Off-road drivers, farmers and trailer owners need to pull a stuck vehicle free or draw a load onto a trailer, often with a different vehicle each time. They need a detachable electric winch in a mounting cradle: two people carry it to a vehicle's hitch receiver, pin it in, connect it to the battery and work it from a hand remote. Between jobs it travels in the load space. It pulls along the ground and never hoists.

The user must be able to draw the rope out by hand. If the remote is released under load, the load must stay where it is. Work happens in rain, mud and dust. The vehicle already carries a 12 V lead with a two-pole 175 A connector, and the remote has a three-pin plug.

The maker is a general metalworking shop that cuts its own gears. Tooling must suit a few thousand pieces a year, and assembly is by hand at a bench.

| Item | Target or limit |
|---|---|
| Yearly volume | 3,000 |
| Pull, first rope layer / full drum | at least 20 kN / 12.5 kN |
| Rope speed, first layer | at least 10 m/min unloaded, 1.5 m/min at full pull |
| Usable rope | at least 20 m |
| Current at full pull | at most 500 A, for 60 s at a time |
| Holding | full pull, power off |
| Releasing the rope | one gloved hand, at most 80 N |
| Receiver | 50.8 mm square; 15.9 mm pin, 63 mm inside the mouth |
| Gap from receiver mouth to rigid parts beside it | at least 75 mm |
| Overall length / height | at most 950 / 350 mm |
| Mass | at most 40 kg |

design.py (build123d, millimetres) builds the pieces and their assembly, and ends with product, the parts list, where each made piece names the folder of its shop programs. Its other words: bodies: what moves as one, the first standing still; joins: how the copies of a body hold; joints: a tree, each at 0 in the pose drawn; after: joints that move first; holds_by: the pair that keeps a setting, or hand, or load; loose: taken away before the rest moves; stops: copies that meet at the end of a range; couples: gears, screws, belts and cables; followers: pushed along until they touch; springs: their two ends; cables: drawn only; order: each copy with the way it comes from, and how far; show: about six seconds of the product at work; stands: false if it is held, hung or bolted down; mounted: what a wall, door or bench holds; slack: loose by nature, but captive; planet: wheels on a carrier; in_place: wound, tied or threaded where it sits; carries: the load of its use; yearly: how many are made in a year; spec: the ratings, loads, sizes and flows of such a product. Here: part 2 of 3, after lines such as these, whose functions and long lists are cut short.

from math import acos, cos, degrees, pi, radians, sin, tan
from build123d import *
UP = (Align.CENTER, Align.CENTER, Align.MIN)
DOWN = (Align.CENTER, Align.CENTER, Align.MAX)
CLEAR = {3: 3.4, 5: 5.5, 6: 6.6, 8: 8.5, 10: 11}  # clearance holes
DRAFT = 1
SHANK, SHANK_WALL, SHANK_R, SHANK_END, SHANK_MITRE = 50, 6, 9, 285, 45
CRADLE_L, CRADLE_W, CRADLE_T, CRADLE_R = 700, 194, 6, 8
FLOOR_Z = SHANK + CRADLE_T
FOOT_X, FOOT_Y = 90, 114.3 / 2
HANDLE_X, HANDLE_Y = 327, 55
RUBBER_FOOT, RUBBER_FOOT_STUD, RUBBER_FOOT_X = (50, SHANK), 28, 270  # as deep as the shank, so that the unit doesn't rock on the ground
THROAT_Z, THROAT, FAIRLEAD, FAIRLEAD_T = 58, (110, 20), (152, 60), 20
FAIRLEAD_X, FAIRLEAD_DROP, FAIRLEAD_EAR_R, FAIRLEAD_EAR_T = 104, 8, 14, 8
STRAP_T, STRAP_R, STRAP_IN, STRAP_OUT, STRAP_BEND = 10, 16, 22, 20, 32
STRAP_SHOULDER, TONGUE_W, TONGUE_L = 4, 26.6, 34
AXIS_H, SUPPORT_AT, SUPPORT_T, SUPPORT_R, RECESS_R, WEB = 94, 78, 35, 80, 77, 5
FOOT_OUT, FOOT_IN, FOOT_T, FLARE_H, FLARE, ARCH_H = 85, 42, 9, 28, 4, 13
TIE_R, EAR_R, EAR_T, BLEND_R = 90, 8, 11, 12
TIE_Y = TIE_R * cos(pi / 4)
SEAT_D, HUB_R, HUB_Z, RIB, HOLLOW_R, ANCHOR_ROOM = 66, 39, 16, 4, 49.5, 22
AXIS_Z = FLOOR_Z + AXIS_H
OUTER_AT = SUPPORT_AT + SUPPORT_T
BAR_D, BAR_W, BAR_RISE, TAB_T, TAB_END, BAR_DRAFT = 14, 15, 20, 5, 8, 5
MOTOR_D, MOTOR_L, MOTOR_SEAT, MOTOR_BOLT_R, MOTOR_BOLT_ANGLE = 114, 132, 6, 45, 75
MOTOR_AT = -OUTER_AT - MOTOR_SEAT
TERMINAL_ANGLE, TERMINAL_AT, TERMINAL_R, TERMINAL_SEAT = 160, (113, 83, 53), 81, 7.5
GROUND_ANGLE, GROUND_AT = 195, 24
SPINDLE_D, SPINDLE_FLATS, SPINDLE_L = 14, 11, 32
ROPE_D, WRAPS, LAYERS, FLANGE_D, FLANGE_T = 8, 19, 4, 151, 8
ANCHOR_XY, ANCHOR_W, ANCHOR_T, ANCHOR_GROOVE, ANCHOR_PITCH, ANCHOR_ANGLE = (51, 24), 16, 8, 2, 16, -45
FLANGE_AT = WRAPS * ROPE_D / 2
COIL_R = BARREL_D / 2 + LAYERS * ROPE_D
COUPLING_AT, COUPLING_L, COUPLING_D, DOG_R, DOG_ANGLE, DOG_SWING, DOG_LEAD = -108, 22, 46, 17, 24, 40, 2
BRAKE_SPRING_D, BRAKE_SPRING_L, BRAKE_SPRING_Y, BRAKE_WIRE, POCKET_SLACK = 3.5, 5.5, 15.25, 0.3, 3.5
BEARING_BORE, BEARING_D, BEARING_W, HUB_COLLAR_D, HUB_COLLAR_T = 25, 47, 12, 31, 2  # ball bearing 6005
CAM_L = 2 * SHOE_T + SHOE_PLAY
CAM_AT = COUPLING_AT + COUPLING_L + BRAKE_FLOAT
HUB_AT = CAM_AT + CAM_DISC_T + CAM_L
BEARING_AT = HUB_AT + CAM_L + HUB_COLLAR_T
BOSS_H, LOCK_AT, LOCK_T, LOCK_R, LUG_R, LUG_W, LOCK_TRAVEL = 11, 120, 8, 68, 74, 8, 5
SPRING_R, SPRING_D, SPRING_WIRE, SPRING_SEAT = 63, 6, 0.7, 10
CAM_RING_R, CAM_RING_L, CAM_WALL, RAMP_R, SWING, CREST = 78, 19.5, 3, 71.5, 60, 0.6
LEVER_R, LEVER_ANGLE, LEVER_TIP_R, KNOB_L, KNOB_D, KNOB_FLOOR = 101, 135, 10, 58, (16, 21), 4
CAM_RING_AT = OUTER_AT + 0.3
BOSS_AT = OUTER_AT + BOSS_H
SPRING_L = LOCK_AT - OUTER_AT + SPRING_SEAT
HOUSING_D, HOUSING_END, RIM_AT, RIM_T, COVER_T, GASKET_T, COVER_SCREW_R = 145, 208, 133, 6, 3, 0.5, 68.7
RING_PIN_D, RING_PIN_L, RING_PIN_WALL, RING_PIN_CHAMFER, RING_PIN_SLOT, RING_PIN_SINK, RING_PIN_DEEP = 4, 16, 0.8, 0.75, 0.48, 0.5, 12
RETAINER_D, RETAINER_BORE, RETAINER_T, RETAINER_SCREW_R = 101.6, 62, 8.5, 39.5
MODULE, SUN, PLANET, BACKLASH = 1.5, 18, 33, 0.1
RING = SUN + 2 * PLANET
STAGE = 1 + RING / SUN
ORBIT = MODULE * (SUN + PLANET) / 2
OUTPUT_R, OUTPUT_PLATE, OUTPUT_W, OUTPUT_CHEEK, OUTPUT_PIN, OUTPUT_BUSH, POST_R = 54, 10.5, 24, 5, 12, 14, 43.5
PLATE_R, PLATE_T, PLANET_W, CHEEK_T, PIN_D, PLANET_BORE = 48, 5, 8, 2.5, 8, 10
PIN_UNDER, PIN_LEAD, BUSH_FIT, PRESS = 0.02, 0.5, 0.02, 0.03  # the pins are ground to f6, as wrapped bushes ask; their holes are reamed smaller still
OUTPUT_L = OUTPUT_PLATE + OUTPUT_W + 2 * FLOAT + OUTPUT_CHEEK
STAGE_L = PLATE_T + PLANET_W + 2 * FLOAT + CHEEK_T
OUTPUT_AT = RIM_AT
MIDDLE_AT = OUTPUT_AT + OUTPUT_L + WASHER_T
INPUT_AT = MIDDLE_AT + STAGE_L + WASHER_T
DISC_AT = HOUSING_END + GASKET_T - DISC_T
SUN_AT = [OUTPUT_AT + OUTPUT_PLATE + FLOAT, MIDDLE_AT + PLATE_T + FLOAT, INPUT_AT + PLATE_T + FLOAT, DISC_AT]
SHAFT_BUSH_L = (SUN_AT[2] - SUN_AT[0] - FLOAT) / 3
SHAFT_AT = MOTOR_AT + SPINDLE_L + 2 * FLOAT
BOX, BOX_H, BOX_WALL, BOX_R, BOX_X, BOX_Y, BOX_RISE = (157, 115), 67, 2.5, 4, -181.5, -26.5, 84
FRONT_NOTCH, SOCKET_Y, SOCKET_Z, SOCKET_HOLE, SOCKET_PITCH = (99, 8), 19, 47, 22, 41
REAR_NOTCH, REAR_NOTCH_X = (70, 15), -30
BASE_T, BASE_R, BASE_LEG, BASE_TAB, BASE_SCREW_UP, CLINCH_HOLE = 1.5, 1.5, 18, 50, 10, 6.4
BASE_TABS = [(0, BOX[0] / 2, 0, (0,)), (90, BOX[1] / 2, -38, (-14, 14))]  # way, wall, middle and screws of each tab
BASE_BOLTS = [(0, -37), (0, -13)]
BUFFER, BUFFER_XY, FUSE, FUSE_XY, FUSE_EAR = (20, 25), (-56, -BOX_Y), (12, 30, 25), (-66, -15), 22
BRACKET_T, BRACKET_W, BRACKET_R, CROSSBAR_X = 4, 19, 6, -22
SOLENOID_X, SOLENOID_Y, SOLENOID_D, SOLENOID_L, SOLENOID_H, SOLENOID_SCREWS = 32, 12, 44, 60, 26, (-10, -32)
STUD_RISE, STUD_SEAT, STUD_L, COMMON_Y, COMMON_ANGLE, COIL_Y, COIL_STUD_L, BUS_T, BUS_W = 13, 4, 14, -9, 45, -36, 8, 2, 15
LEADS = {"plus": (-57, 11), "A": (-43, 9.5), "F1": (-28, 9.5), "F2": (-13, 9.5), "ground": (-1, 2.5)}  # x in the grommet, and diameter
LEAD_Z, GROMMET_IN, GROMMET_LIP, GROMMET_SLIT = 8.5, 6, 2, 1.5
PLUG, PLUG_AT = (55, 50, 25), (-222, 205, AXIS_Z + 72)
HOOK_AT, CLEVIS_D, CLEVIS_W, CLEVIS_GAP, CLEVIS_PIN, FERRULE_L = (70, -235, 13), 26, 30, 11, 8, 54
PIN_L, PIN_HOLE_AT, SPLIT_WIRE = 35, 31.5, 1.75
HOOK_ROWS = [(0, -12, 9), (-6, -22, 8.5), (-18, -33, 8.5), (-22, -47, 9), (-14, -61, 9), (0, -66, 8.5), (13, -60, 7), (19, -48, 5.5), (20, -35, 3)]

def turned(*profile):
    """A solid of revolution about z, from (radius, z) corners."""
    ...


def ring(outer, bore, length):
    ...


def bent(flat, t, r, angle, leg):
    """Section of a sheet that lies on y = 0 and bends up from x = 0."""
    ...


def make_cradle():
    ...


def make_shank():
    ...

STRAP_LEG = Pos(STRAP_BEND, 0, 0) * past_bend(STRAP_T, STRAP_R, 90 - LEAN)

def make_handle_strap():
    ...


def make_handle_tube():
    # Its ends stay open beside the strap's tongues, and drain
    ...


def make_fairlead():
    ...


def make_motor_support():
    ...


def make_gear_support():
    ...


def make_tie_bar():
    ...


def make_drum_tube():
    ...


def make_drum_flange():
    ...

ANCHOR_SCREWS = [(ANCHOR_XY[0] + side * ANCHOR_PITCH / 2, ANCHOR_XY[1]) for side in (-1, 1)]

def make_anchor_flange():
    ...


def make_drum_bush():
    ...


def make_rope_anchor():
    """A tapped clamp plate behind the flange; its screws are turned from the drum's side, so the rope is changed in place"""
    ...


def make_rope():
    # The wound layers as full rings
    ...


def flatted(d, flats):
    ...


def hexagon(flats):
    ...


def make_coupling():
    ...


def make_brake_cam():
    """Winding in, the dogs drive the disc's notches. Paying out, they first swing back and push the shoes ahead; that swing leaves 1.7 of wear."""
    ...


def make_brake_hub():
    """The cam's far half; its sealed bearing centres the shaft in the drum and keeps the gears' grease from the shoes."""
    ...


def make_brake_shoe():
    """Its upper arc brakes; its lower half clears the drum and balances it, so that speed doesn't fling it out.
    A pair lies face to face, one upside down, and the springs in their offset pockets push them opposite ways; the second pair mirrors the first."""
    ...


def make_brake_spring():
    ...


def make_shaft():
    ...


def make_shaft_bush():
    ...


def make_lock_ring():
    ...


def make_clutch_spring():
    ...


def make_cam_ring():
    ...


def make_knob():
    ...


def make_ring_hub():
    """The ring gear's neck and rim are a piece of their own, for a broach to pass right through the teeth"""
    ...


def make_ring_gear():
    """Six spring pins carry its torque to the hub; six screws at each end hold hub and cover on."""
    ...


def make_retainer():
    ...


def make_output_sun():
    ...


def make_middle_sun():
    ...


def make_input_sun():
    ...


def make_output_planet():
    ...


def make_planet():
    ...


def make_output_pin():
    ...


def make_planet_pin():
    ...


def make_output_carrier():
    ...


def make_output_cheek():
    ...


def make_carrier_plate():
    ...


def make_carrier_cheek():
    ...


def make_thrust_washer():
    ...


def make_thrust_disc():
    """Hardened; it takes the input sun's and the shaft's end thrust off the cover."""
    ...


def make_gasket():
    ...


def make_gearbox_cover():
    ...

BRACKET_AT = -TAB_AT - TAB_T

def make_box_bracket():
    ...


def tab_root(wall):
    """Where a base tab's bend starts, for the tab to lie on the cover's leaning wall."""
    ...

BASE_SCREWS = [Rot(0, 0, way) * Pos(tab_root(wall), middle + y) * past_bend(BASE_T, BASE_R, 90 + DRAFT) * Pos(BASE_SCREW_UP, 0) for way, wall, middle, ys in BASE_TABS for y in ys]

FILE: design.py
SOLENOIDS = [Pos(x, SOLENOID_Y, BASE_T) for x in (-SOLENOID_X, SOLENOID_X)]
FUSE_SCREW = Pos(FUSE_XY) * Pos(0, -FUSE_EAR)
SOCKET = Pos(-BOX[0] / 2, SOCKET_Y) * Rot(0, DRAFT, 0) * Location(Plane((0, 0, SOCKET_Z), x_dir=(0, -1, 0), z_dir=(-1, 0, 0)))

def base_plan():
    """The base's floor up to the bends, with a relief beside each tab."""
    with BuildSketch() as plan:
        RectangleRounded(BOX[0] - 2 * BOX_WALL - 1, BOX[1] - 2 * BOX_WALL - 1, BOX_R)
        for way, wall, middle, _ in BASE_TABS:
            with Locations(Rot(0, 0, way) * Pos(tab_root(wall) - BASE_T, middle)):
                Rectangle(10, BASE_TAB + 4, align=(Align.MIN, Align.CENTER), mode=Mode.SUBTRACT)
                Rectangle(BASE_T, BASE_TAB, align=(Align.MIN, Align.CENTER))
        with Locations(*BASE_BOLTS, BUFFER_XY):
            Circle(CLEAR[6] / 2, mode=Mode.SUBTRACT)
        with Locations(*[(x, SOLENOID_Y + y) for x in (-SOLENOID_X, SOLENOID_X) for y in SOLENOID_SCREWS], FUSE_SCREW.position):
            Circle(CLEAR[5] / 2, mode=Mode.SUBTRACT)
    return plan.sketch


def make_box_base():
    with BuildPart() as base:
        extrude(base_plan(), BASE_T)
        for way, wall, middle, _ in BASE_TABS:
            with BuildSketch(Rot(0, 0, way) * Pos(tab_root(wall), middle) * Plane.XZ.location):
                add(bent(1, BASE_T, BASE_R, 90 + DRAFT, BASE_LEG))
            extrude(amount=BASE_TAB / 2, both=True)
        with Locations(*BASE_SCREWS):
            Cylinder(CLINCH_HOLE / 2, 3 * BASE_T, mode=Mode.SUBTRACT)
    return base.part


def box_shell(inset):
    with BuildPart() as shell:
        with BuildSketch():
            RectangleRounded(BOX[0] - 2 * inset, BOX[1] - 2 * inset, BOX_R + 1.5 - inset)
        extrude(amount=BOX_H - inset, taper=DRAFT)
        fillet(shell.edges().group_by(Axis.Z)[-1], BOX_R - inset)
    return shell.part


def box_notches():
    with BuildPart() as notches:
        for (w, h), x, side in ((FRONT_NOTCH, 0, -1), (REAR_NOTCH, REAR_NOTCH_X, 1)):
            with BuildSketch(Plane.XZ.offset(-side * BOX[1] / 2)) as notch, Locations((x, 0)):
                Trapezoid(w, h, 87, align=(Align.CENTER, Align.MIN))
                fillet(notch.vertices().group_by(Axis.Y)[-1], 2)
            extrude(amount=2 * BOX_WALL, both=True)
    return notches.part


def box_moulding():
    with BuildPart() as cover:
        add(box_shell(0))
        add(box_shell(BOX_WALL), mode=Mode.SUBTRACT)
        add(box_notches(), mode=Mode.SUBTRACT)
    return cover.part


BOX_HOLES = [(SOCKET, SOCKET_HOLE), *[(SOCKET * Pos(s * SOCKET_PITCH / 2, 0), CLEAR[5]) for s in (-1, 1)], *[(p * Pos(0, 0, -BOX_WALL) * Rot(180, 0, 0), CLEAR[5]) for p in BASE_SCREWS]]


def make_box_cover():
    with BuildPart() as cover:
        add(box_moulding())
        for place, d in BOX_HOLES:
            with Locations(place):
                Cylinder(d / 2, 3 * BOX_WALL, mode=Mode.SUBTRACT)
    return cover.part


GROMMET_FROM, GROMMET_TO = BOX[1] / 2 - BOX_WALL - GROMMET_IN, BOX[1] / 2 + GROMMET_LIP


def grommet_holes():
    """A tenth under the leads' sizes, to grip them, and slit toward the base, so that the grommet opens over leads that have their lugs on."""
    with BuildPart() as holes:
        for x, d in LEADS.values():
            with Locations(Location((x, GROMMET_FROM, LEAD_Z), (-90, 0, 0))):
                Cylinder(0.9 * d / 2, GROMMET_TO - GROMMET_FROM, align=UP)
                Box(GROMMET_SLIT, LEAD_Z - BASE_T, GROMMET_TO - GROMMET_FROM, align=(Align.CENTER, Align.MIN, Align.MIN))
    return holes.part


def make_grommet():
    """Stands on the base; the cover's rear notch comes down into its groove."""
    (w, h), wall = REAR_NOTCH, BOX[1] / 2
    with BuildPart() as grommet:
        add(box_notches())
        with Locations((REAR_NOTCH_X, GROMMET_FROM, BASE_T)):
            Box(w, GROMMET_TO - GROMMET_FROM, h, align=(Align.CENTER, Align.MIN, Align.MIN), mode=Mode.INTERSECT)
        for start, end in ((GROMMET_FROM, wall - BOX_WALL - 0.3), (wall, GROMMET_TO)):
            with Locations((REAR_NOTCH_X, start, BASE_T)):
                Box(w + 2 * GROMMET_LIP, end - start, h + GROMMET_LIP - BASE_T, align=(Align.CENTER, Align.MIN, Align.MIN))
        add(grommet_holes(), mode=Mode.SUBTRACT)
    return grommet.part


def make_bus_strap():
    with BuildPart() as strap:
        with BuildSketch():
            SlotCenterToCenter(2 * SOLENOID_X, BUS_W)
            with GridLocations(2 * SOLENOID_X, 0, 2, 1):
                Circle(CLEAR[8] / 2, mode=Mode.SUBTRACT)
        extrude(amount=BUS_T)
    return strap.part


# ---- Bought units

def stud(d, length):
    """A terminal stud on its insulator or boss."""
    with BuildPart() as part:
        Cylinder(0.9 * d, STUD_SEAT + 3, align=DOWN)
        Cylinder(d / 2, length, align=UP)
    return part.part


def radial(angle, r, z):
    return Rot(0, 0, angle) * Pos(r, 0, z) * Rot(0, 90, 0)


TERMINALS = [*[radial(TERMINAL_ANGLE, MOTOR_D / 2 + STUD_SEAT, z) for z in TERMINAL_AT], radial(GROUND_ANGLE, MOTOR_D / 2 + STUD_SEAT, GROUND_AT)]
TERMINAL_L = TERMINAL_R - MOTOR_D / 2 - STUD_SEAT
TERMINAL_SEATS = list(zip(TERMINALS, (TERMINAL_SEAT, TERMINAL_SEAT, TERMINAL_SEAT, 0)))


def make_motor():
    r, pilot = MOTOR_D / 2, SEAT_D / 2 - 0.03
    with BuildPart() as motor:
        add(turned((SPINDLE_D / 2 + 1.03, -2), (pilot, -2), (pilot, 0), (r, 0), (r, MOTOR_L - 3), (r - 3, MOTOR_L), (22, MOTOR_L), (22, MOTOR_L + 3), (21, MOTOR_L + 4),
                   (0, MOTOR_L + 4), (0, MOTOR_L - 10), (SPINDLE_D / 2 + 1.03, MOTOR_L - 10)))
        with PolarLocations(MOTOR_BOLT_R, 2, MOTOR_BOLT_ANGLE):
            Hole(CLEAR[6] / 2)
        with Locations(*TERMINALS):
            add(stud(8, TERMINAL_L))
        with Locations(*TERMINALS[:3]):  # the fourth is the ground stud, welded to the case, so that no battery current takes the coils' thin wire
            add(hex_head(13, TERMINAL_SEAT - 1.5))
            add(Pos(0, 0, TERMINAL_SEAT - 1.5) * ring(16, 4, 1.5))
    return motor.part


def make_motor_shaft():
    with BuildPart() as shaft:
        add(turned((0, MOTOR_AT - COUPLING_AT), (SPINDLE_D / 2 + 1, MOTOR_AT - COUPLING_AT), (SPINDLE_D / 2 + 1, MOTOR_L - 10.1), (0, MOTOR_L - 10.1)))
        extrude(flatted(SPINDLE_D, SPINDLE_FLATS), -SPINDLE_L)
    return shaft.part


# A solenoid's studs: open contact, resting contact, common (it points up and past the next can), coil
STUDS = [*[Location((0, STUD_SEAT, SOLENOID_H + s * STUD_RISE), (-90, 0, 0)) for s in (1, -1)],
         Location((0, COMMON_Y, SOLENOID_H), (0, COMMON_ANGLE, 0)) * Pos(0, 0, SOLENOID_D / 2 + STUD_SEAT), Pos(0, COIL_Y, SOLENOID_H + SOLENOID_D / 2 + 2)]


def make_solenoid():
    # Can, foot and studs of a changeover solenoid
    with BuildPart() as solenoid:
        with Locations(Location((0, 0, SOLENOID_H), (90, 0, 0))):
            Cylinder(SOLENOID_D / 2, SOLENOID_L, align=UP)
        with Locations((0, sum(SOLENOID_SCREWS) / 2)):
            Box(26, 36, 10, align=UP)
        with Locations(*[(0, y) for y in SOLENOID_SCREWS]):
            Cylinder(5 / 2, 9, align=UP, mode=Mode.SUBTRACT)
        with Locations(*STUDS[:3]):
            add(stud(8, STUD_L))
        with Locations(STUDS[3]):
            add(stud(5, COIL_STUD_L))
    return solenoid.part


def make_buffer():
    # Lands on the motor when a hand leans on the box
    d, h = BUFFER
    return turned((0, -h), (d / 2, -h), (d / 2, 0), (6 / 2, 0), (6 / 2, 18), (0, 18))


def make_rubber_foot():
    # Stands on the ground beside the shank
    d, h = RUBBER_FOOT
    return turned((0, -h), (d / 2, -h), (d / 2, 0), (10 / 2, 0), (10 / 2, RUBBER_FOOT_STUD), (0, RUBBER_FOOT_STUD))


def make_fuse_holder():
    with BuildPart() as holder:
        Box(*FUSE, align=UP)
        with Locations((0, -FUSE_EAR)):
            Box(FUSE[0], 2 * FUSE_EAR - FUSE[1], 3, align=UP)
            Hole(CLEAR[5] / 2)
    return holder.part


def make_socket():
    with BuildPart() as socket:
        with BuildSketch():
            Circle(16)
            with GridLocations(SOCKET_PITCH, 0, 2, 1):
                Circle(6.5)
            make_hull()
        extrude(amount=3)
        Cylinder(13, 11, align=UP)
        Cylinder(SOCKET_HOLE / 2 - 0.2, 16, align=DOWN)
        with GridLocations(SOCKET_PITCH, 0, 2, 1):
            Hole(CLEAR[5] / 2)
        with Locations((0, 0, 2)):
            Cylinder(10, 9, align=UP, mode=Mode.SUBTRACT)
            with PolarLocations(5, 3, 90):
                Cylinder(1.5, 7, align=UP)
    return socket.part


def make_socket_cap():
    with BuildPart() as cap:
        add(turned((12.6, 5), (15, 5), (15, 13), (14, 14), (0, 14), (0, 11), (12.6, 11)))
        with BuildSketch(Plane.XY.offset(12)):
            Polygon((-11, -8), (-6, -25), (6, -25), (11, -8), align=None)
        extrude(amount=1.5)
        with BuildSketch(Plane.YZ):
            with BuildLine():
                FilletPolyline((14, 12.5), (38, 12.5), (38, 1), (16.2, 1), radius=5.5)
            trace(line_width=1.5)
        extrude(amount=4.5, both=True)
    return cap.part


def make_plug():
    """Two-pole battery connector: ribbed body, half-height nose, cable mouths toward -y."""
    w, l, h = PLUG
    with BuildPart() as plug:
        with BuildSketch(Plane.XZ):
            RectangleRounded(w - 3, h - 1, 6)
        extrude(amount=-l)
        for y in range(0, l, 8):
            with BuildSketch(Plane.XZ.offset(-y)):
                RectangleRounded(w, h + 1, 7)
                Rectangle(w - 22, h + 1, mode=Mode.SUBTRACT)
            extrude(amount=-2)
        with Locations((0, l, 0)):
            Box(w - 3, 29, h / 2 - 0.5, align=(Align.CENTER, Align.MIN, Align.MIN))
            Box(w - 10, 22, h / 2 - 3, align=(Align.CENTER, Align.MIN, Align.MAX))
        with BuildSketch(Plane.XZ), GridLocations(w / 2 - 2, 0, 2, 1):
            RectangleRounded(20, 18, 4)
        extrude(amount=-20, mode=Mode.SUBTRACT)
        with Locations((0, l / 2, h / 2)):
            with GridLocations(0, 30, 1, 2):
                Cylinder(2.5, h + 1, align=DOWN, mode=Mode.SUBTRACT)
                add(Pos(0, 0, -4) * extrude(hexagon(11), 5, mode=Mode.PRIVATE), mode=Mode.SUBTRACT)
            with GridLocations(29, 0, 2, 1):
                Cylinder(3.5, h + 1, align=DOWN, mode=Mode.SUBTRACT)
    return plug.part


def make_hook():
    path = Spline(*[(x, y) for x, y, _ in HOOK_ROWS])
    with BuildPart() as hook:
        for x, y, r in HOOK_ROWS:
            with BuildSketch(Plane((x, y, 0), x_dir=(0, 0, 1), z_dir=path % path.param_at_point((x, y, 0)))):
                Circle(r)
        loft()
        with BuildSketch(Plane.YZ):
            Circle(CLEVIS_D / 2)
            with Locations((-15, 0)):
                Circle(9.5)
            make_hull()
        jaws = extrude(amount=CLEVIS_W / 2, both=True, mode=Mode.PRIVATE)
        add(jaws)
        with Locations((0, 0)):
            Box(CLEVIS_GAP, CLEVIS_D + 1, 2 * CLEVIS_D, mode=Mode.SUBTRACT)
        Cylinder(CLEVIS_PIN / 2 + 0.1, 2 * CLEVIS_W, rotation=(0, 90, 0), mode=Mode.SUBTRACT)
    return hook.part


def make_rope_eye():
    with BuildPart() as eye:
        Cylinder(CLEVIS_D / 2 - 0.5, CLEVIS_GAP - 1, rotation=(0, 90, 0))
        with Locations(Rot(-90, 0, 0)):
            add(turned((0, 8), (4.5, 8), (4.5, 14), (8, 17), (8, FERRULE_L), (0, FERRULE_L)))
        Cylinder(CLEVIS_PIN / 2 + 0.1, CLEVIS_W, rotation=(0, 90, 0), mode=Mode.SUBTRACT)
    return eye.part

def make_clevis_pin():
    r = CLEVIS_PIN / 2
    with BuildPart() as pin:
        add(turned((0, -PIN_L), (r - 0.8, -PIN_L), (r, 2 - PIN_L), (r, 0), (7, 0), (7, 2), (6, 3), (0, 3)))
        with Locations((0, 0, -PIN_HOLE_AT)):
            Cylinder(1, 2 * CLEVIS_PIN, rotation=(90, 0, 0), mode=Mode.SUBTRACT)
    return pin.part

def make_split_pin():
    """Half-round wire, its legs bent apart behind the clevis pin."""
    gap = 0.02
    with BuildPart() as pin:
        for side, tail in ((1, 8.5), (-1, 6)):
            with BuildSketch() as section:
                Circle(SPLIT_WIRE / 2)
                with Locations((side * (gap - SPLIT_WIRE), 0)):
                    Rectangle(2 * SPLIT_WIRE, 2 * SPLIT_WIRE, mode=Mode.SUBTRACT)
            with BuildLine(Plane.XZ) as leg:
                shank = Line((side * gap, 0), (side * gap, -CLEVIS_PIN))
                bend = JernArc(shank @ 1, (0, -1), SPLIT_WIRE, side * 60)
                Line(bend @ 1, bend @ 1 + (bend % 1) * tail)
            sweep(section.sketch, path=leg.line)
        with BuildLine(Plane.XZ) as eye:
            foot = TangentArc((-gap, 0), (-0.65, 1.65), tangent=(0, 1))
            loop = TangentArc(foot @ 1, (0.65, 1.65), tangent=foot % 1)
            TangentArc(loop @ 1, (gap, 0), tangent=loop % 1)
        sweep(section.sketch, path=eye.line)
    return pin.part


# ---- Standard parts

HEXAGONS = {5: (8, 0, 4.7), 6: (10, 4, 5.2), 8: (13, 0, 6.8), 10: (16, 6.4, 8.4)}  # flats, bolt head, nut
HEADS = {("button", 6): (10.5, 3.3, 4), ("button", 10): (17.5, 5.5, 6), ("pan", 3): (5.6, 2.4, 0), ("pan", 5): (9.5, 3.7, 0)}  # across, high, socket


def hex_head(flats, height):
    edge = 0.062 * flats
    with BuildPart() as head:
        extrude(hexagon(flats), height)
        add(turned((0, 0), (flats / 2, 0), (0.58 * flats, edge), (0.58 * flats, height - edge), (flats / 2, height), (0, height)), mode=Mode.INTERSECT)
    return head.part


def make_screw(kind, d, length):
    with BuildPart() as screw:
        add(turned((0, -length), (0.44 * d, -length), (d / 2, 0.06 * d - length), (d / 2, 0), (0, 0)))
        if kind == "hex":
            add(hex_head(*HEXAGONS[d][:2]))
            return screw.part
        if kind == "countersunk":
            top, socket = 0, 2 * d / 3
            add(turned((0, -0.62 * d), (d / 2, -0.62 * d), (1.12 * d, 0), (0, 0)))
        elif kind == "cap":
            top, socket = d, 5
            Cylinder(5, d, align=UP)
        else:
            across, top, socket = HEADS[kind, d]
            add(turned((0, 0), (across / 2, 0), (across / 2, 0.25 * top), (0.42 * across, 0.65 * top), (0.27 * across, top), (0, top)))
        with BuildSketch(Plane.XY.offset(top)):
            if socket:
                add(hexagon(socket))
            else:
                with PolarLocations(0, 2, 0, 180):
                    Rectangle(0.9 * d, 0.2 * d)
        extrude(amount=-0.4 * d, mode=Mode.SUBTRACT)
    return screw.part


def make_nut(d, nylon=False):
    flats, _, height = HEXAGONS[d]
    with BuildPart() as nut:
        add(hex_head(flats, height))
        if nylon:
            add(turned((0, height), (0.47 * flats, height), (0.4 * flats, height + 0.3 * d), (0, height + 0.3 * d)))
        Hole(d / 2)
    return nut.part


def make_lock_washer():
    with BuildPart() as washer:
        add(ring(18.1, 11.1, 2.2))
        with Locations(Location((9, 0, 1.1), (30, 0, 0))):
            Box(9, 0.5, 9, mode=Mode.SUBTRACT)
    return washer.part


def make_spring_pin():
    with BuildPart() as pin:
        with Locations((0, 0, -RING_PIN_L / 2)):
            Cylinder(RING_PIN_D / 2, RING_PIN_L)
            chamfer(pin.edges().filter_by(GeomType.CIRCLE), RING_PIN_CHAMFER, 0.5 * RING_PIN_WALL)
            Cylinder(RING_PIN_D / 2 - RING_PIN_WALL, RING_PIN_L, mode=Mode.SUBTRACT)
        with Locations((0, -RING_PIN_D / 2, -RING_PIN_L / 2)):
            Box(RING_PIN_SLOT, RING_PIN_D, RING_PIN_L, mode=Mode.SUBTRACT)
    return pin.part


def make_clinch_nut():
    return turned((2.5, -0.9), (CLINCH_HOLE / 2, -0.9), (CLINCH_HOLE / 2, 0), (4.35, 0), (4.35, 2), (2.5, 2))


# ---- Places

def axis(at=0, angle=0):
    """On the winch's axis, z toward the gearbox."""
    return Location(Plane.YZ) * Pos(0, AXIS_Z, at) * Rot(0, 0, angle)


FLIP = Rot(0, 180, 0)
MOTOR_SIDE = axis(-SUPPORT_AT) * FLIP
MOTOR = axis(MOTOR_AT) * FLIP
FRONT = Pos(0, -CRADLE_W / 2, FLOOR_Z + THROAT_Z) * Rot(90, 0, 0)
IN_BOX = Pos(BOX_X, BOX_Y, AXIS_Z + BOX_RISE)
FLANGE_FACE = axis(-FLANGE_AT, ANCHOR_ANGLE)
LEVER = axis(CAM_RING_AT + CAM_RING_L, LEVER_ANGLE) * Pos(LEVER_R, 0)
HOOK = Pos(HOOK_AT)
HOOK_PIN = HOOK * Pos(-CLEVIS_W / 2, 0) * Rot(0, -90, 0)
STRAPS = [Rot(0, 0, a) * Pos(HANDLE_X, 0, SHANK - STRAP_T) for a in (180, 0)]
FEET = [Pos(x, y, FLOOR_Z) for x in (-FOOT_X, FOOT_X) for y in (-FOOT_Y, FOOT_Y)]
RUBBER_FEET = [Pos(x, 0, FLOOR_Z) for x in (-RUBBER_FOOT_X, RUBBER_FOOT_X)]
FAIRLEAD_BOLTS = [FRONT * Pos(x, -FAIRLEAD_DROP) for x in (-FAIRLEAD_X, FAIRLEAD_X)]
TIES = [Pos(0, y, AXIS_Z + TIE_Y) * Rot(0, s * 90, 0) * Pos(0, 0, SUPPORT_AT) for s in (-1, 1) for y in (-TIE_Y, TIE_Y)]
SHOE_PAIRS = [axis(at + CAM_L / 2, angle) for at, angle in ((HUB_AT - CAM_L, 0), (HUB_AT, 180))]
BRAKE_SPRINGS = [pair * Pos(0, y - BRAKE_SPRING_L / 2) * Rot(-90, 0, 0) for pair in SHOE_PAIRS for y in (-BRAKE_SPRING_Y, BRAKE_SPRING_Y)]


def around(at, r, count, start=0):
    return [axis(at, start + k * 360 / count) * Pos(r, 0) for k in range(count)]


CLUTCH_SPRINGS = around(OUTER_AT - SPRING_SEAT, SPRING_R, 6, 30)
PLANETS = [place for at in SUN_AT[:3] for place in around(at, ORBIT, 3)]

if __name__ == "__main__":
    lock_washer, nut_10, nut_8, nut_6, bolt_10 = make_lock_washer(), make_nut(10), make_nut(8), make_nut(6, True), make_screw("hex", 10, 30)
    nut_5, planet, output_planet = make_nut(5), make_planet(), make_output_planet()
    assembly = Compound(children=[
        Pos(0, 0, FLOOR_Z) * make_cradle(),  # Cradle-1
        Pos(0, 0, SHANK / 2) * make_shank(),  # Shank-1
        *[p * make_handle_strap() for p in STRAPS],  # Handle strap
        *[p * STRAP_LEG * Pos(STRAP_SHOULDER, 0, STRAP_T / 2) * make_handle_tube() for p in STRAPS],  # Handle tube
        *[p * Pos(0, y, STRAP_T + CRADLE_T) * make_screw("button", 10, 16) for p in STRAPS for y in (-HANDLE_Y, HANDLE_Y)],  # Handle screw
        FRONT * make_fairlead(),  # Fairlead-1
        *[p * Pos(0, 0, -CRADLE_T) * FLIP * bolt_10 for p in FAIRLEAD_BOLTS],  # Bolt
        *[p * Pos(0, 0, FAIRLEAD_EAR_T) * lock_washer for p in FAIRLEAD_BOLTS],  # Lock washer
        *[p * Pos(0, 0, FAIRLEAD_EAR_T + 2.2) * nut_10 for p in FAIRLEAD_BOLTS],  # Nut
        *[p * Pos(0, 0, -CRADLE_T - 2.2) * FLIP * bolt_10 for p in FEET],  # Bolt
        *[p * Pos(0, 0, -CRADLE_T - 2.2) * lock_washer for p in FEET],  # Lock washer
        *[p * Pos(0, 0, FOOT_T) * ring(20, 10.5, 2) for p in FEET],  # Foot washer
        *[p * Pos(0, 0, FOOT_T + 2) * Rot(0, 0, 30) * nut_10 for p in FEET],  # Nut
        *[p * Pos(0, 0, -CRADLE_T) * make_rubber_foot() for p in RUBBER_FEET],  # Rubber foot
        *[p * lock_washer for p in RUBBER_FEET],  # Lock washer
        *[p * Pos(0, 0, 2.2) * nut_10 for p in RUBBER_FEET],  # Nut
        MOTOR_SIDE * make_motor_support(),  # Motor support-1
        axis(SUPPORT_AT) * make_gear_support(),  # Gear support-1
        *[p * Pos(0, 0, HUB_Z) * Rot(0, 0, 180) * make_drum_bush() for p in (MOTOR_SIDE, axis(SUPPORT_AT))],  # Drum bush
        *[Pos(0, 0, AXIS_Z) * Rot(a, 0, 0) * Pos(0, TIE_R + BAR_RISE) * make_tie_bar() for a in (135, 45)],  # Tie bar
        *[p * FLIP * make_screw("cap", 6, 30) for p in TIES[:2]],  # Bracket bolt
        *[p * FLIP * make_screw("button", 6, 25) for p in TIES[2:]],  # Tie screw
        *[p * Pos(0, 0, EAR_T + TAB_T + BRACKET_T * (k < 2)) * nut_6 for k, p in enumerate(TIES)],  # Lock nut
        MOTOR * make_motor(),  # Motor-1
        MOTOR * make_motor_shaft(),  # Motor shaft-1
        *[MOTOR * Rot(0, 0, MOTOR_BOLT_ANGLE + a) * Pos(MOTOR_BOLT_R, 0, MOTOR_L) * make_screw("hex", 6, 150) for a in (0, 180)],  # Motor bolt
        *[MOTOR * p * Pos(0, 0, z) * nut_8 for p, z in TERMINAL_SEATS],  # Stud nut
        axis() * make_drum_tube(),  # Drum tube-1
        axis(FLANGE_AT) * make_drum_flange(),  # Drum flange-1
        FLANGE_FACE * Pos(0, 0, -FLANGE_T) * make_anchor_flange(),  # Anchor flange-1
        FLANGE_FACE * Pos(*ANCHOR_XY, -FLANGE_T - ROPE_D + ANCHOR_GROOVE - ANCHOR_T) * make_rope_anchor(),  # Rope anchor-1
        *[FLANGE_FACE * Pos(xy) * make_screw("countersunk", 6, 20) for xy in ANCHOR_SCREWS],  # Anchor screw
        FLANGE_FACE * make_rope(),  # Rope-1
        axis(COUPLING_AT) * make_coupling(),  # Coupling-1
        axis(CAM_AT) * make_brake_cam(),  # Brake cam-1
        *[pair * Rot(a, 0, 0) * make_brake_shoe() for pair in SHOE_PAIRS for a in (180, 0)],  # Brake shoe
        *[p * make_brake_spring() for p in BRAKE_SPRINGS],  # Brake spring
        axis(HUB_AT) * make_brake_hub(),  # Brake hub-1
        axis(BEARING_AT) * ring(32, BEARING_BORE, BEARING_W),  # Bearing inner ring-1
        axis(BEARING_AT) * ring(BEARING_D, 32.5, BEARING_W),  # Bearing outer ring-1
        axis(SHAFT_AT) * make_shaft(),  # Shaft-1
        *[axis(SUN_AT[0] + k * SHAFT_BUSH_L) * make_shaft_bush() for k in range(3)],  # Shaft bush
        *[p * make_clutch_spring() for p in CLUTCH_SPRINGS],  # Clutch spring
        axis(LOCK_AT) * make_lock_ring(),  # Lock ring-1
        axis(CAM_RING_AT) * make_cam_ring(),  # Cam ring-1
        LEVER * make_knob(),  # Knob-1
        LEVER * Pos(0, 0, KNOB_FLOOR) * make_screw("cap", 6, 16),  # Knob screw-1
        LEVER * Pos(0, 0, -KNOB_FLOOR) * FLIP * nut_6,  # Lock nut-5
        axis() * make_ring_hub(),  # Ring hub-1
        axis() * make_ring_gear(),  # Ring gear-1
        *[p * make_spring_pin() for p in around(RIM_AT + RING_PIN_SINK + RING_PIN_L, COVER_SCREW_R, 6)],  # Ring pin
        *[p * FLIP * make_screw("countersunk", 3, 12) for p in around(RIM_AT, COVER_SCREW_R, 6, 30)],  # Ring screw
        axis(BOSS_AT) * make_retainer(),  # Retainer-1
        *[p * make_screw("countersunk", 6, 20) for p in around(BOSS_AT + RETAINER_T, RETAINER_SCREW_R, 6, 30)],  # Retainer screw
        axis(OUTPUT_AT) * make_output_carrier(),  # Output carrier-1
        *[p * make_output_pin() for p in around(OUTPUT_AT, ORBIT, 3)],  # Output pin
        *[p * output_planet for p in PLANETS[:3]],  # Output planet
        *[p * Pos(0, 0, z) * ring(OUTPUT_BUSH, OUTPUT_PIN + BUSH_FIT, OUTPUT_W / 2) for p in PLANETS[:3] for z in (0, OUTPUT_W / 2)],  # Output bush
        axis(OUTPUT_AT + OUTPUT_L - OUTPUT_CHEEK) * make_output_cheek(),  # Output cheek-1
        *[p * make_screw("countersunk", 6, 16) for p in around(OUTPUT_AT + OUTPUT_L, POST_R, 3, 60)],  # Cheek screw
        *[axis(at) * make_carrier_plate() for at in (MIDDLE_AT, INPUT_AT)],  # Carrier plate
        *[p * make_planet_pin() for at in (MIDDLE_AT, INPUT_AT) for p in around(at, ORBIT, 3)],  # Planet pin
        *[p * planet for p in PLANETS[3:]],  # Planet
        *[p * ring(PLANET_BORE, PIN_D + BUSH_FIT, PLANET_W) for p in PLANETS[3:]],  # Planet bush
        *[axis(at + STAGE_L - CHEEK_T) * make_carrier_cheek() for at in (MIDDLE_AT, INPUT_AT)],  # Carrier cheek
        axis(SUN_AT[0]) * make_output_sun(),  # Output sun-1
        axis(SUN_AT[1]) * make_middle_sun(),  # Middle sun-1
        axis(SUN_AT[2]) * make_input_sun(),  # Input sun-1
        *[axis(at) * make_thrust_washer() for at in (OUTPUT_AT + OUTPUT_L, MIDDLE_AT + STAGE_L, INPUT_AT + STAGE_L)],  # Thrust washer
        axis(DISC_AT) * make_thrust_disc(),  # Thrust disc-1
        axis(HOUSING_END) * make_gasket(),  # Gasket-1
        axis(HOUSING_END + GASKET_T) * make_gearbox_cover(),  # Gearbox cover-1
        *[p * make_screw("pan", 3, 10) for p in around(HOUSING_END + GASKET_T + COVER_T, COVER_SCREW_R, 6, 30)],  # Cover screw
        Pos(BRACKET_AT - BRACKET_T - BRACKET_R, -TIE_Y, AXIS_Z + BOX_RISE) * Rot(180, 0, 0) * make_box_bracket(),  # Box bracket-1
        IN_BOX * make_box_base(),  # Box base-1
        *[IN_BOX * Pos(x, y, BASE_T) * make_screw("hex", 6, 16) for x, y in BASE_BOLTS],  # Base bolt
        *[IN_BOX * Pos(x, y, -BRACKET_T) * FLIP * nut_6 for x, y in BASE_BOLTS],  # Lock nut
        IN_BOX * Pos(BUFFER_XY) * make_buffer(),  # Buffer-1
        IN_BOX * Pos(*BUFFER_XY, BASE_T) * nut_6,  # Lock nut-8
        IN_BOX * Pos(*FUSE_XY, BASE_T) * make_fuse_holder(),  # Fuse holder-1
        IN_BOX * make_grommet(),  # Grommet-1
        *[IN_BOX * p * Pos(0, 0, BASE_T) * make_clinch_nut() for p in BASE_SCREWS],  # Clinch nut
        *[IN_BOX * p * make_solenoid() for p in SOLENOIDS],  # Solenoid
        *[IN_BOX * p * Pos(0, y, -BASE_T) * FLIP * make_screw("pan", 5, 8) for p in SOLENOIDS for y in SOLENOID_SCREWS],  # Box screw
        *[IN_BOX * p * make_screw("pan", 5, 8) for p, _ in BOX_HOLES[3:]],  # Box screw
        *[IN_BOX * Pos(0, SOLENOID_Y, BASE_T) * p * make_bus_strap() for p in STUDS[:2]],  # Bus strap
        *[IN_BOX * s * p * Pos(0, 0, z) * nut_8 for s in SOLENOIDS for p, z in zip(STUDS, (BUS_T, BUS_T, 0))],  # Stud nut
        IN_BOX * make_box_cover(),  # Box cover-1
        IN_BOX * SOCKET * make_socket(),  # Socket-1
        IN_BOX * SOCKET * make_socket_cap(),  # Socket cap-1
        *[IN_BOX * p * Pos(0, 0, 3) * make_screw("pan", 5, 12) for p, _ in BOX_HOLES[1:3]],  # Small screw
        IN_BOX * FUSE_SCREW * FLIP * make_screw("pan", 5, 12),  # Small screw-3
        *[IN_BOX * p * Pos(0, 0, -BOX_WALL) * FLIP * nut_5 for p, _ in BOX_HOLES[1:3]],  # Small nut
        IN_BOX * FUSE_SCREW * Pos(0, 0, BASE_T + 3) * nut_5,  # Small nut-3
        *[IN_BOX * s * STUDS[3] * nut_5 for s in SOLENOIDS],  # Small nut

        Pos(PLUG_AT) * make_plug(),  # Battery plug-1
        HOOK * make_rope_eye(),  # Rope eye-1
        HOOK * make_hook(),  # Hook-1
        HOOK_PIN * make_clevis_pin(),  # Clevis pin-1
        HOOK_PIN * Pos(0, CLEVIS_PIN / 2, -PIN_HOLE_AT) * Rot(-90, 0, 0) * make_split_pin(),  # Split pin-1
    ])


# ---- Product

def copies(name, *numbers):
    """Copies first to last; one number counts from 1."""
    first, last = numbers if len(numbers) == 2 else (1, *numbers)
    return [f"{name}-{k}" for k in range(first, last + 1)]


def point(place, z=0):
    return list((place * Pos(0, 0, z)).position)


def put(names, way=None, travel=60):
    step = {"put": [names] if isinstance(names, str) else names}
    return step | {"from": list(way), "travel": travel} if way else step

def bushed_planets(stage):
    """Steps that press the bushes into a stage's planets, and put these on their pins."""
    for k in range(3 * stage, 3 * stage + 3):
        yield {"group": f"bushed planet {k + 1}", "steps": [put(PLANET_COPIES[k]), *[put(bush, way) for bush, way in zip(PLANET_BUSHES[k], (LEFT, RIGHT))]]}
        yield put(f"@bushed planet {k + 1}", RIGHT)


def outward(place):
    return place.z_axis.direction


def lead(d, finish, *points, to="frame"):
    bodies = ["frame"] * (len(points) - 1) + [to]
    return {"d": d, "finish": finish, "through": [[body, list(p), list(way)] for body, (p, way) in zip(bodies, points)]}


def boxed(x, y, z):
    return point(IN_BOX * Pos(x, y, z))


def on_stud(solenoid, k):
    return point(IN_BOX * SOLENOIDS[solenoid] * STUDS[k], 6 if k == 3 else 10)


def through_grommet(name):
    return [(boxed(LEADS[name][0], y, LEAD_Z), BACK) for y in (GROMMET_FROM - 1, GROMMET_TO + 1)]


def motor_lead(name, terminal, *inside):
    end = point(MOTOR * TERMINALS[terminal], TERMINAL_L - 3)
    return lead(LEADS[name][1], "black rubber", *inside, *through_grommet(name), ((end[0], end[1] + 2, end[2] + 20), BELOW), (end, BELOW))


def on_socket(x):
    return point(IN_BOX * SOCKET * Pos(x, 0), -15), RIGHT


def on_fuse(y):
    return point(IN_BOX * Pos(FUSE_XY) * Pos(0, y), BASE_T + FUSE[2] - 1), BELOW


RIGHT, LEFT, BACK, FORE, ABOVE, BELOW = (1, 0, 0), (-1, 0, 0), (0, 1, 0), (0, -1, 0), (0, 0, 1), (0, 0, -1)
ON_AXIS = {"type": "hinge", "on": "frame", "at": point(axis(RIM_AT)), "axis": RIGHT}
CARRIERS = ["drum", "middle carrier", "input carrier"]
SUNS = [("middle carrier", "Output sun-1"), ("input carrier", "Middle sun-1"), ("motor", "Input sun-1")]
PLANET_COPIES = copies("Output planet", 3) + copies("Planet", 6)
PLANET_BUSHES = [copies("Output bush", k, k + 1) for k in (1, 3, 5)] + [[bush] for bush in copies("Planet bush", 6)]
GROUND = point(MOTOR * TERMINALS[3], TERMINAL_L - 3)
ROPE_OUT = 20500  # five wraps stay on the drum
ONE_WRAP = round(pi * (2 * COIL_R - ROPE_D))
CHARCOAL, GREY, ZINC = "#484b50 paint", "#7d8188 paint", "zinc steel"

MADE = {
    "Cradle": ("structural steel S355", CHARCOAL), "Shank": ("structural steel S355", CHARCOAL), "Handle strap": ("mild steel S235", CHARCOAL), "Handle tube": ("mild steel S235", CHARCOAL),
    "Fairlead": ("ductile iron", "#b4b7bb paint"), "Motor support": ("aluminium A356", GREY), "Gear support": ("aluminium A356", GREY), "Tie bar": ("steel C45", ZINC),
    "Drum tube": ("alloy steel 42CrMo4", CHARCOAL), "Drum flange": ("structural steel S355", CHARCOAL), "Drum bush": ("PA6-GF30", "black plastic"), "Rope anchor": ("structural steel S355", ZINC),
    "Coupling": ("alloy steel 42CrMo4", "steel"), "Brake cam": ("sintered steel", "steel"), "Brake shoe": ("bakelite", "brown plastic"), "Brake spring": ("spring steel", "steel"),
    "Shaft": ("alloy steel 42CrMo4", "steel"), "Shaft bush": ("sintered bronze", "bronze"), "Clutch spring": ("spring steel", "steel"), "Lock ring": ("structural steel S355", ZINC),
    "Cam ring": ("PA6-GF30", "black plastic"), "Knob": ("PA6-GF30", "black plastic"), "Ring gear": ("alloy steel 42CrMo4", GREY), "Retainer": ("steel C45", "steel"),
    "Output carrier": ("sintered steel", "steel"), "Output cheek": ("structural steel S355", "steel"), "Output planet": ("case-hardening steel 16MnCr5", "steel"),
    "Carrier plate": ("structural steel S355", "steel"), "Carrier cheek": ("mild steel S235", "steel"), "Planet": ("sintered steel", "steel"),
    "Output sun": ("case-hardening steel 16MnCr5", "steel"), "Middle sun": ("case-hardening steel 16MnCr5", "steel"), "Input sun": ("case-hardening steel 16MnCr5", "steel"),
    "Thrust washer": ("PA6", "white plastic"), "Gasket": ("card", "grey"), "Gearbox cover": ("aluminium 5052-H32", GREY),
    "Box bracket": ("structural steel S355", ZINC), "Box base": ("galvanised steel DX51D", ZINC), "Box cover": ("ASA", "#404246 plastic"), "Bus strap": ("copper", "copper"),
    "Grommet": ("rubber EPDM", "black rubber"), "Anchor flange": ("structural steel S355", CHARCOAL), "Brake hub": ("steel C45", "steel"), "Ring hub": ("steel C45", GREY),
    "Thrust disc": ("steel C45", "steel"), "Output pin": ("bearing steel 100Cr6", "steel"), "Planet pin": ("bearing steel 100Cr6", "steel"),
}
# Screws in tapped holes go in with thread locker; gears and ramps are greased, while brake and drum bushes run dry; the bearing has two rubber seals (2RS)
STANDARD = {
    "Handle screw": "ISO7380 M10x16", "Bolt": "ISO4017 M10x30", "Nut": "ISO4032 M10", "Foot washer": "ISO7089 M10", "Bracket bolt": "ISO4762 M6x30", "Tie screw": "ISO7380 M6x25",
    "Lock nut": "ISO7040 M6", "Motor bolt": "ISO4017 M6x150", "Stud nut": "ISO4032 M8", "Anchor screw": "ISO10642 M6x20", "Knob screw": "ISO4762 M6x16", "Retainer screw": "ISO10642 M6x20",
    "Cheek screw": "ISO10642 M6x16", "Cover screw": "ISO7045 M3x10", "Base bolt": "ISO4017 M6x16", "Clinch nut": "CLINCH M5", "Box screw": "ISO7045 M5x8", "Small screw": "ISO7045 M5x12",
    "Small nut": "ISO4032 M5", "Ring screw": "ISO10642 M3x12", "Bearing inner ring": "BEARING 6005", "Bearing outer ring": "BEARING 6005",
}
WINCH_MOTOR = "series-wound reversible winch motor 12 V 1000 W, 7 N m at 1400 rpm, 9000 rpm idle, 114 mm, insulated terminals A, F1 and F2, ground stud on its case"
UNITS = {
    "Motor": (WINCH_MOTOR, "steel", CHARCOAL, 4900), "Motor shaft": (WINCH_MOTOR, "steel", "steel", 230),
    "Solenoid": ("changeover solenoid switch 12 V 450 A intermittent, coil grounded through its foot", "steel", ZINC, 380),
    "Fuse holder": ("blade fuse holder with screw ear and 7.5 A fuse", "PA6", "black plastic", 10), "Buffer": ("rubber buffer 20 x 25, one stud M6 x 18", "rubber NR", "black rubber", 16),
    "Rubber foot": ("rubber buffer 50 x 50, one stud M10 x 28", "rubber NR", "black rubber", 150),
    "Socket": ("three-pin remote control socket 12 V 10 A", "PA6", "black plastic", 25), "Socket cap": ("tethered dust cap for the remote socket", "rubber EPDM", "black rubber", 6),
    "Battery plug": ("two-pole battery connector 175 A, crimped on the lead", "PC", "grey plastic", 130),
    "Rope": ("galvanised wire rope 7 x 19, 8 mm x 22 m, 1960 N/mm2 wire, breaks at 45 kN", "steel wire rope", ZINC, 5700), "Rope eye": ("swaged eye for 8 mm wire rope", "alloy steel", ZINC, 90),
    "Hook": ("forged clevis slip hook 5/16 in, grade 70", "alloy steel, quenched and tempered", ZINC, 300),
    "Clevis pin": ("clevis pin ISO2341 B 8 x 35, 2 mm cross hole, grade 70", "alloy steel, quenched and tempered", ZINC, 17),
    "Split pin": ("opened split pin ISO1234 2 x 16, in 8 mm pin, zinc-plated steel", "mild steel", ZINC, 0.4),
    "Lock washer": ("spring lock washer M10, DIN 127 B, 10.2 x 18.1 x 2.2", ZINC, ZINC, 2.6),
    "Ring pin": ("slotted spring pin ISO 8752 4 x 16, heavy duty, 11.24 kN", "spring steel", "oiled spring steel", 0.933),
    "Output bush": ("wrapped composite bush 12 x 14 x 12", "mild steel strip with sintered bronze and PTFE lining", "tin-plated steel", 3.7),
    "Planet bush": ("wrapped composite bush 8 x 10 x 8", "mild steel strip with sintered bronze and PTFE lining", "tin-plated steel", 1.7),
}
PIECES = {name: {"folder": name.lower().replace(" ", "_"), "material": material, "finish": finish} for name, (material, finish) in MADE.items()}
PIECES |= {name: {"bought": size} for name, size in STANDARD.items()}
PIECES |= {name: dict(zip(("bought", "material", "finish", "grams"), unit)) for name, unit in UNITS.items()}
PIECES["Split pin"]["flexible"] = True  # its legs are bent open after fitting
PIECES["Motor"]["threads"] = [{"male": True, "d": 8, "pitch": 1.25, "from": point(p, z), "to": point(p, TERMINAL_L)} for p, z in TERMINAL_SEATS]
PIECES["Buffer"]["threads"] = [{"male": True, "d": 6, "pitch": 1, "from": [0, 0, 0], "to": [0, 0, 18]}]
PIECES["Rubber foot"]["threads"] = [{"male": True, "d": 10, "pitch": 1.5, "from": [0, 0, 0], "to": [0, 0, RUBBER_FOOT_STUD]}]
PIECES["Solenoid"]["threads"] = [{"male": True, "d": 8, "pitch": 1.25, "from": point(p), "to": point(p, STUD_L)} for p in STUDS[:3]]
PIECES["Solenoid"]["threads"] += [{"male": True, "d": 5, "pitch": 0.8, "from": point(STUDS[3]), "to": point(STUDS[3], COIL_STUD_L)}]
PIECES["Solenoid"]["threads"] += [{"male": False, "d": 5, "pitch": 0.8, "from": [0, y, 0], "to": [0, y, 9]} for y in SOLENOID_SCREWS]

product = {
    "name": "Detachable electric winch with mounting cradle",
    "yearly": 3000,
    "pieces": PIECES,
    "bodies": {
        "frame": ["Cradle-1"],
        "motor": ["Motor shaft-1", "Coupling-1", "Brake cam-1", *copies("Brake shoe", 4), *copies("Brake spring", 4), "Brake hub-1", "Bearing inner ring-1", "Shaft-1", *copies("Shaft bush", 3), "Input sun-1"],
        "input carrier": ["Carrier plate-2", *copies("Planet pin", 4, 6), "Carrier cheek-2", "Middle sun-1", "Thrust washer-2", "Thrust washer-3"],
        "middle carrier": ["Carrier plate-1", *copies("Planet pin", 3), "Carrier cheek-1", "Output sun-1", "Thrust washer-1"],
        "drum": ["Drum tube-1", "Bearing outer ring-1", "Drum flange-1", "Anchor flange-1", "Rope anchor-1", *copies("Anchor screw", 2), "Rope-1",
                 "Output carrier-1", *copies("Output pin", 3), "Output cheek-1", *copies("Cheek screw", 3)],
        **{f"planet {k + 1}": [name, *PLANET_BUSHES[k]] for k, name in enumerate(PLANET_COPIES)},
        "ring gear": ["Ring gear-1", "Ring hub-1", *copies("Ring pin", 6), *copies("Ring screw", 6), "Thrust disc-1", "Gasket-1", "Gearbox cover-1", *copies("Cover screw", 6)],
        "lever": ["Cam ring-1", "Knob-1", "Knob screw-1", "Lock nut-5"],
        "lock": ["Lock ring-1"],
        "hook": ["Rope eye-1", "Hook-1", "Clevis pin-1", "Split pin-1"],
        "plug": ["Battery plug-1"],
        "cap": ["Socket cap-1"],
    },
    "joins": [
        ["Shank-1", "Cradle-1", "weld"],  # all welds are MIG fillets
        *[[f"Handle tube-{k}", f"Handle strap-{k}", "weld"] for k in (1, 2)],
        *[[flange, "Drum tube-1", "weld"] for flange in ("Drum flange-1", "Anchor flange-1")],
        ["Bearing inner ring-1", "Brake hub-1", "press"],  # seat k5; the outer ring floats in an H7 bore
        *[[pin, piece, "press"] for pin in copies("Ring pin", 6) for piece in ("Ring hub-1", "Ring gear-1")],
        ["Rope-1", "Drum tube-1", "linked"],
        *[[pin, plate, "press"] for pin in copies("Output pin", 3) for plate in ("Output carrier-1", "Output cheek-1")],
        *[[pin, f"Carrier {plate}-{k // 3 + 1}", "press"] for k, pin in enumerate(copies("Planet pin", 6)) for plate in ("plate", "cheek")],
        *[[bush, name, "press"] for name, bushes in zip(PLANET_COPIES, PLANET_BUSHES) for bush in bushes],  # wrapped bushes are sold over size, and drawn as fitted
        *[[nut, "Box base-1", "press"] for nut in copies("Clinch nut", 3)],  # clinched: the sheet flows into their grooves
    ],
    "joints": [
        {"name": "free spool", "moves": "ring gear", **ON_AXIS, "after": {"clutch": SWING}},
        # The rotor runs in the motor's own bearings; it counts from the ring gear, with which the locked brake turns it in free spool
        {"name": "motor", "moves": "motor", **ON_AXIS, "on": "ring gear", "holds_by": ["Brake shoe-1", "Drum tube-1"]},
        *[{"name": body, "moves": body, **ON_AXIS, "on": "ring gear"} for body in CARRIERS],
        *[{"name": f"planet {k + 1}", "type": "hinge", "on": CARRIERS[k // 3], "moves": f"planet {k + 1}", "at": point(p, 4), "axis": RIGHT} for k, p in enumerate(PLANETS)],
        {"name": "clutch", "moves": "lever", **ON_AXIS, "axis": LEFT, "range": [0, SWING], "holds_by": ["Lock ring-1", "Cam ring-1"]},
        {"name": "lock", "moves": "lock", **ON_AXIS, "type": "slide", "range": [-LOCK_TRAVEL - CREST, 0]},
        {"name": "rope", "type": "slide", "on": "frame", "moves": "hook", "at": HOOK_AT, "axis": FORE, "range": [0, ROPE_OUT], "slack": True},
        # The cap pulls off its socket and then hangs by its strap
        {"name": "cap", "type": "slide", "on": "frame", "moves": "cap", "at": point(IN_BOX * SOCKET), "axis": list(outward(SOCKET)), "range": [0, 12], "loose": True, "holds_by": ["Socket cap-1", "Socket-1"]},
        # The plug hangs every way on its leads
        {"name": "plug", "type": "hinge", "on": "frame", "moves": "plug", "at": PLUG_AT, "axis": RIGHT, "slack": True},
    ],
    "stops": [{"joint": "clutch", "at": at, "between": ["Cam ring-1", "Lock ring-1"]} for at in (0, SWING)],
    "couples": [
        *[{"follows": CARRIERS[k], "drive": SUNS[k][0], "ratio": 1 / STAGE, "between": [PLANET_COPIES[3 * k], SUNS[k][1]], "planet": True} for k in (2, 1, 0)],
        *[{"follows": f"planet {k + 1}", "drive": CARRIERS[k // 3], "ratio": -RING / PLANET, "between": [name, "Ring gear-1"], "planet": True} for k, name in enumerate(PLANET_COPIES)],
    ],
    "followers": [{"joint": "lock", "between": ["Lock ring-1", "Cam ring-1"], "toward": 1}],
    "springs": [
        *[{"copy": name, "from": ["frame", point(p)], "to": ["lock", point(p, SPRING_L)]} for name, p in zip(copies("Clutch spring", 6), CLUTCH_SPRINGS)],
        *[{"copy": name, "from": ["motor", point(p)], "to": ["motor", point(p, BRAKE_SPRING_L)]} for name, p in zip(copies("Brake spring", 4), BRAKE_SPRINGS)],
    ],
    "cables": [
        lead(ROPE_D, ZINC, ((-30, -18, AXIS_Z - 60), (0, -1, 0.3)), (point(FRONT, 4), (0.3, -1, 0)), (point(HOOK * Pos(0, FERRULE_L - 2)), FORE), to="hook"),
        # The remote with its two buttons, and the vehicle's lead with its breaker at the battery, plug in from outside
        # Battery plus to the open contacts, battery minus to the motor's ground stud; each lead ends in a ring lug under a stud's nut
        lead(11, "red rubber", (on_stud(0, 0), LEFT), *through_grommet("plus"), (point(Pos(PLUG_AT) * Pos(-6, -50)), BACK), (point(Pos(PLUG_AT) * Pos(-13, 21)), BACK), to="plug"),
        lead(11, "black rubber", (GROUND, (-1, 1, 1)), (boxed(-32, BOX[1] / 2 + 65, -12), BACK), (point(Pos(PLUG_AT) * Pos(6, -50)), BACK), (point(Pos(PLUG_AT) * Pos(13, 21)), BACK), to="plug"),
        # Commons to the field, resting contacts to the armature
        motor_lead("F1", 1, (on_stud(0, 2), BACK), (boxed(-6, 22, 56), BACK), (boxed(-12, 40, 36), BELOW)),
        motor_lead("F2", 2, (on_stud(1, 2), BACK), (boxed(54, 30, 48), (-1, 1, -1)), (boxed(20, 40, 18), LEFT)),
        motor_lead("A", 0, (on_stud(0, 1), BACK)),
        # The remote socket's fused supply, its two coil wires, and the coils' ground
        lead(2.5, "red rubber", (on_stud(0, 0), ABOVE), (boxed(-50, 5, 54), FORE), on_fuse(-8)),
        lead(2.5, "red rubber", on_socket(5), (boxed(-57, 3, 42), FORE), on_fuse(8)),
        lead(2.5, "green rubber", on_socket(0), (boxed(-44, 0, 58), FORE), (on_stud(0, 3), FORE)),
        lead(2.5, "yellow rubber", on_socket(-5), (boxed(-32, 2, 59), FORE), (boxed(0, -20, 58), RIGHT), (on_stud(1, 3), RIGHT)),
        lead(2.5, "black rubber", (boxed(*BASE_BOLTS[1], BASE_T + 3), BACK), (boxed(0, 18, BASE_T + 2), BACK), *through_grommet("ground"), (boxed(12, 100, -20), BELOW), (GROUND, BELOW)),
    ],
    "order": [
        put("Cradle-1"), put("Shank-1", BELOW),
        *[step for k in (1, 2) for step in (
            {"group": f"handle {k}", "steps": [put(f"Handle strap-{k}"), put(f"Handle tube-{k}", (STRAPS[k - 1] * STRAP_LEG).x_axis.direction)]},
            put(f"@handle {k}", (LEFT, RIGHT)[k - 1], 100))],
        put(copies("Handle screw", 4), ABOVE),
        put(copies("Rubber foot", 2), BELOW), put(copies("Lock washer", 7, 8), ABOVE), put(copies("Nut", 7, 8), ABOVE),
        put("Fairlead-1", FORE), put(copies("Bolt", 2), BACK), put(copies("Lock washer", 2), FORE), put(copies("Nut", 2), FORE),
        {"group": "winch", "steps": [
            put("Motor support-1"), put("Drum bush-1", RIGHT),
            put(["Motor-1", "Motor shaft-1"], LEFT), put(copies("Motor bolt", 2), LEFT, 170),
            {"group": "drum", "steps": [
                put("Drum tube-1"), put("Anchor flange-1", LEFT), put("Drum flange-1", RIGHT, 90),
                # The anchor's screws are drawn tight once the rope's end lies under it
                put(copies("Anchor screw", 2), RIGHT, 35), put("Rope anchor-1", LEFT, 30), {"put": ["Rope-1"], "in_place": "wound"},
                {"group": "brake", "steps": [
                    put("Brake hub-1"), put(["Bearing inner ring-1", "Bearing outer ring-1"], RIGHT), put("Shaft-1", RIGHT, 90),
                    *[step for k in (4, 2) for step in (put(f"Brake shoe-{k}", LEFT), put(copies("Brake spring", k - 1, k), LEFT), put(f"Brake shoe-{k - 1}", LEFT))],
                    put("Brake cam-1", LEFT), put("Coupling-1", LEFT)]},
                put("@brake", LEFT, 340)]},
            put("@drum", RIGHT, 100),
            {"group": "gear end", "steps": [
                put("Gear support-1"), put("Drum bush-2", LEFT), put(copies("Clutch spring", 6), RIGHT), put("Lock ring-1", RIGHT),
                {"group": "lever", "steps": [put("Cam ring-1"), put("Lock nut-5", LEFT), put("Knob-1", RIGHT), put("Knob screw-1", RIGHT, 90)]},
                {"group": "housing", "steps": [put("Ring gear-1"), put("Ring hub-1", LEFT), put(copies("Ring screw", 6), LEFT), put(copies("Ring pin", 6), LEFT)]},
                put("@lever", RIGHT), put("@housing", RIGHT, 90), put("Retainer-1", RIGHT, 100), put(copies("Retainer screw", 6), RIGHT, 110)]},
            put("@gear end", RIGHT, 150),
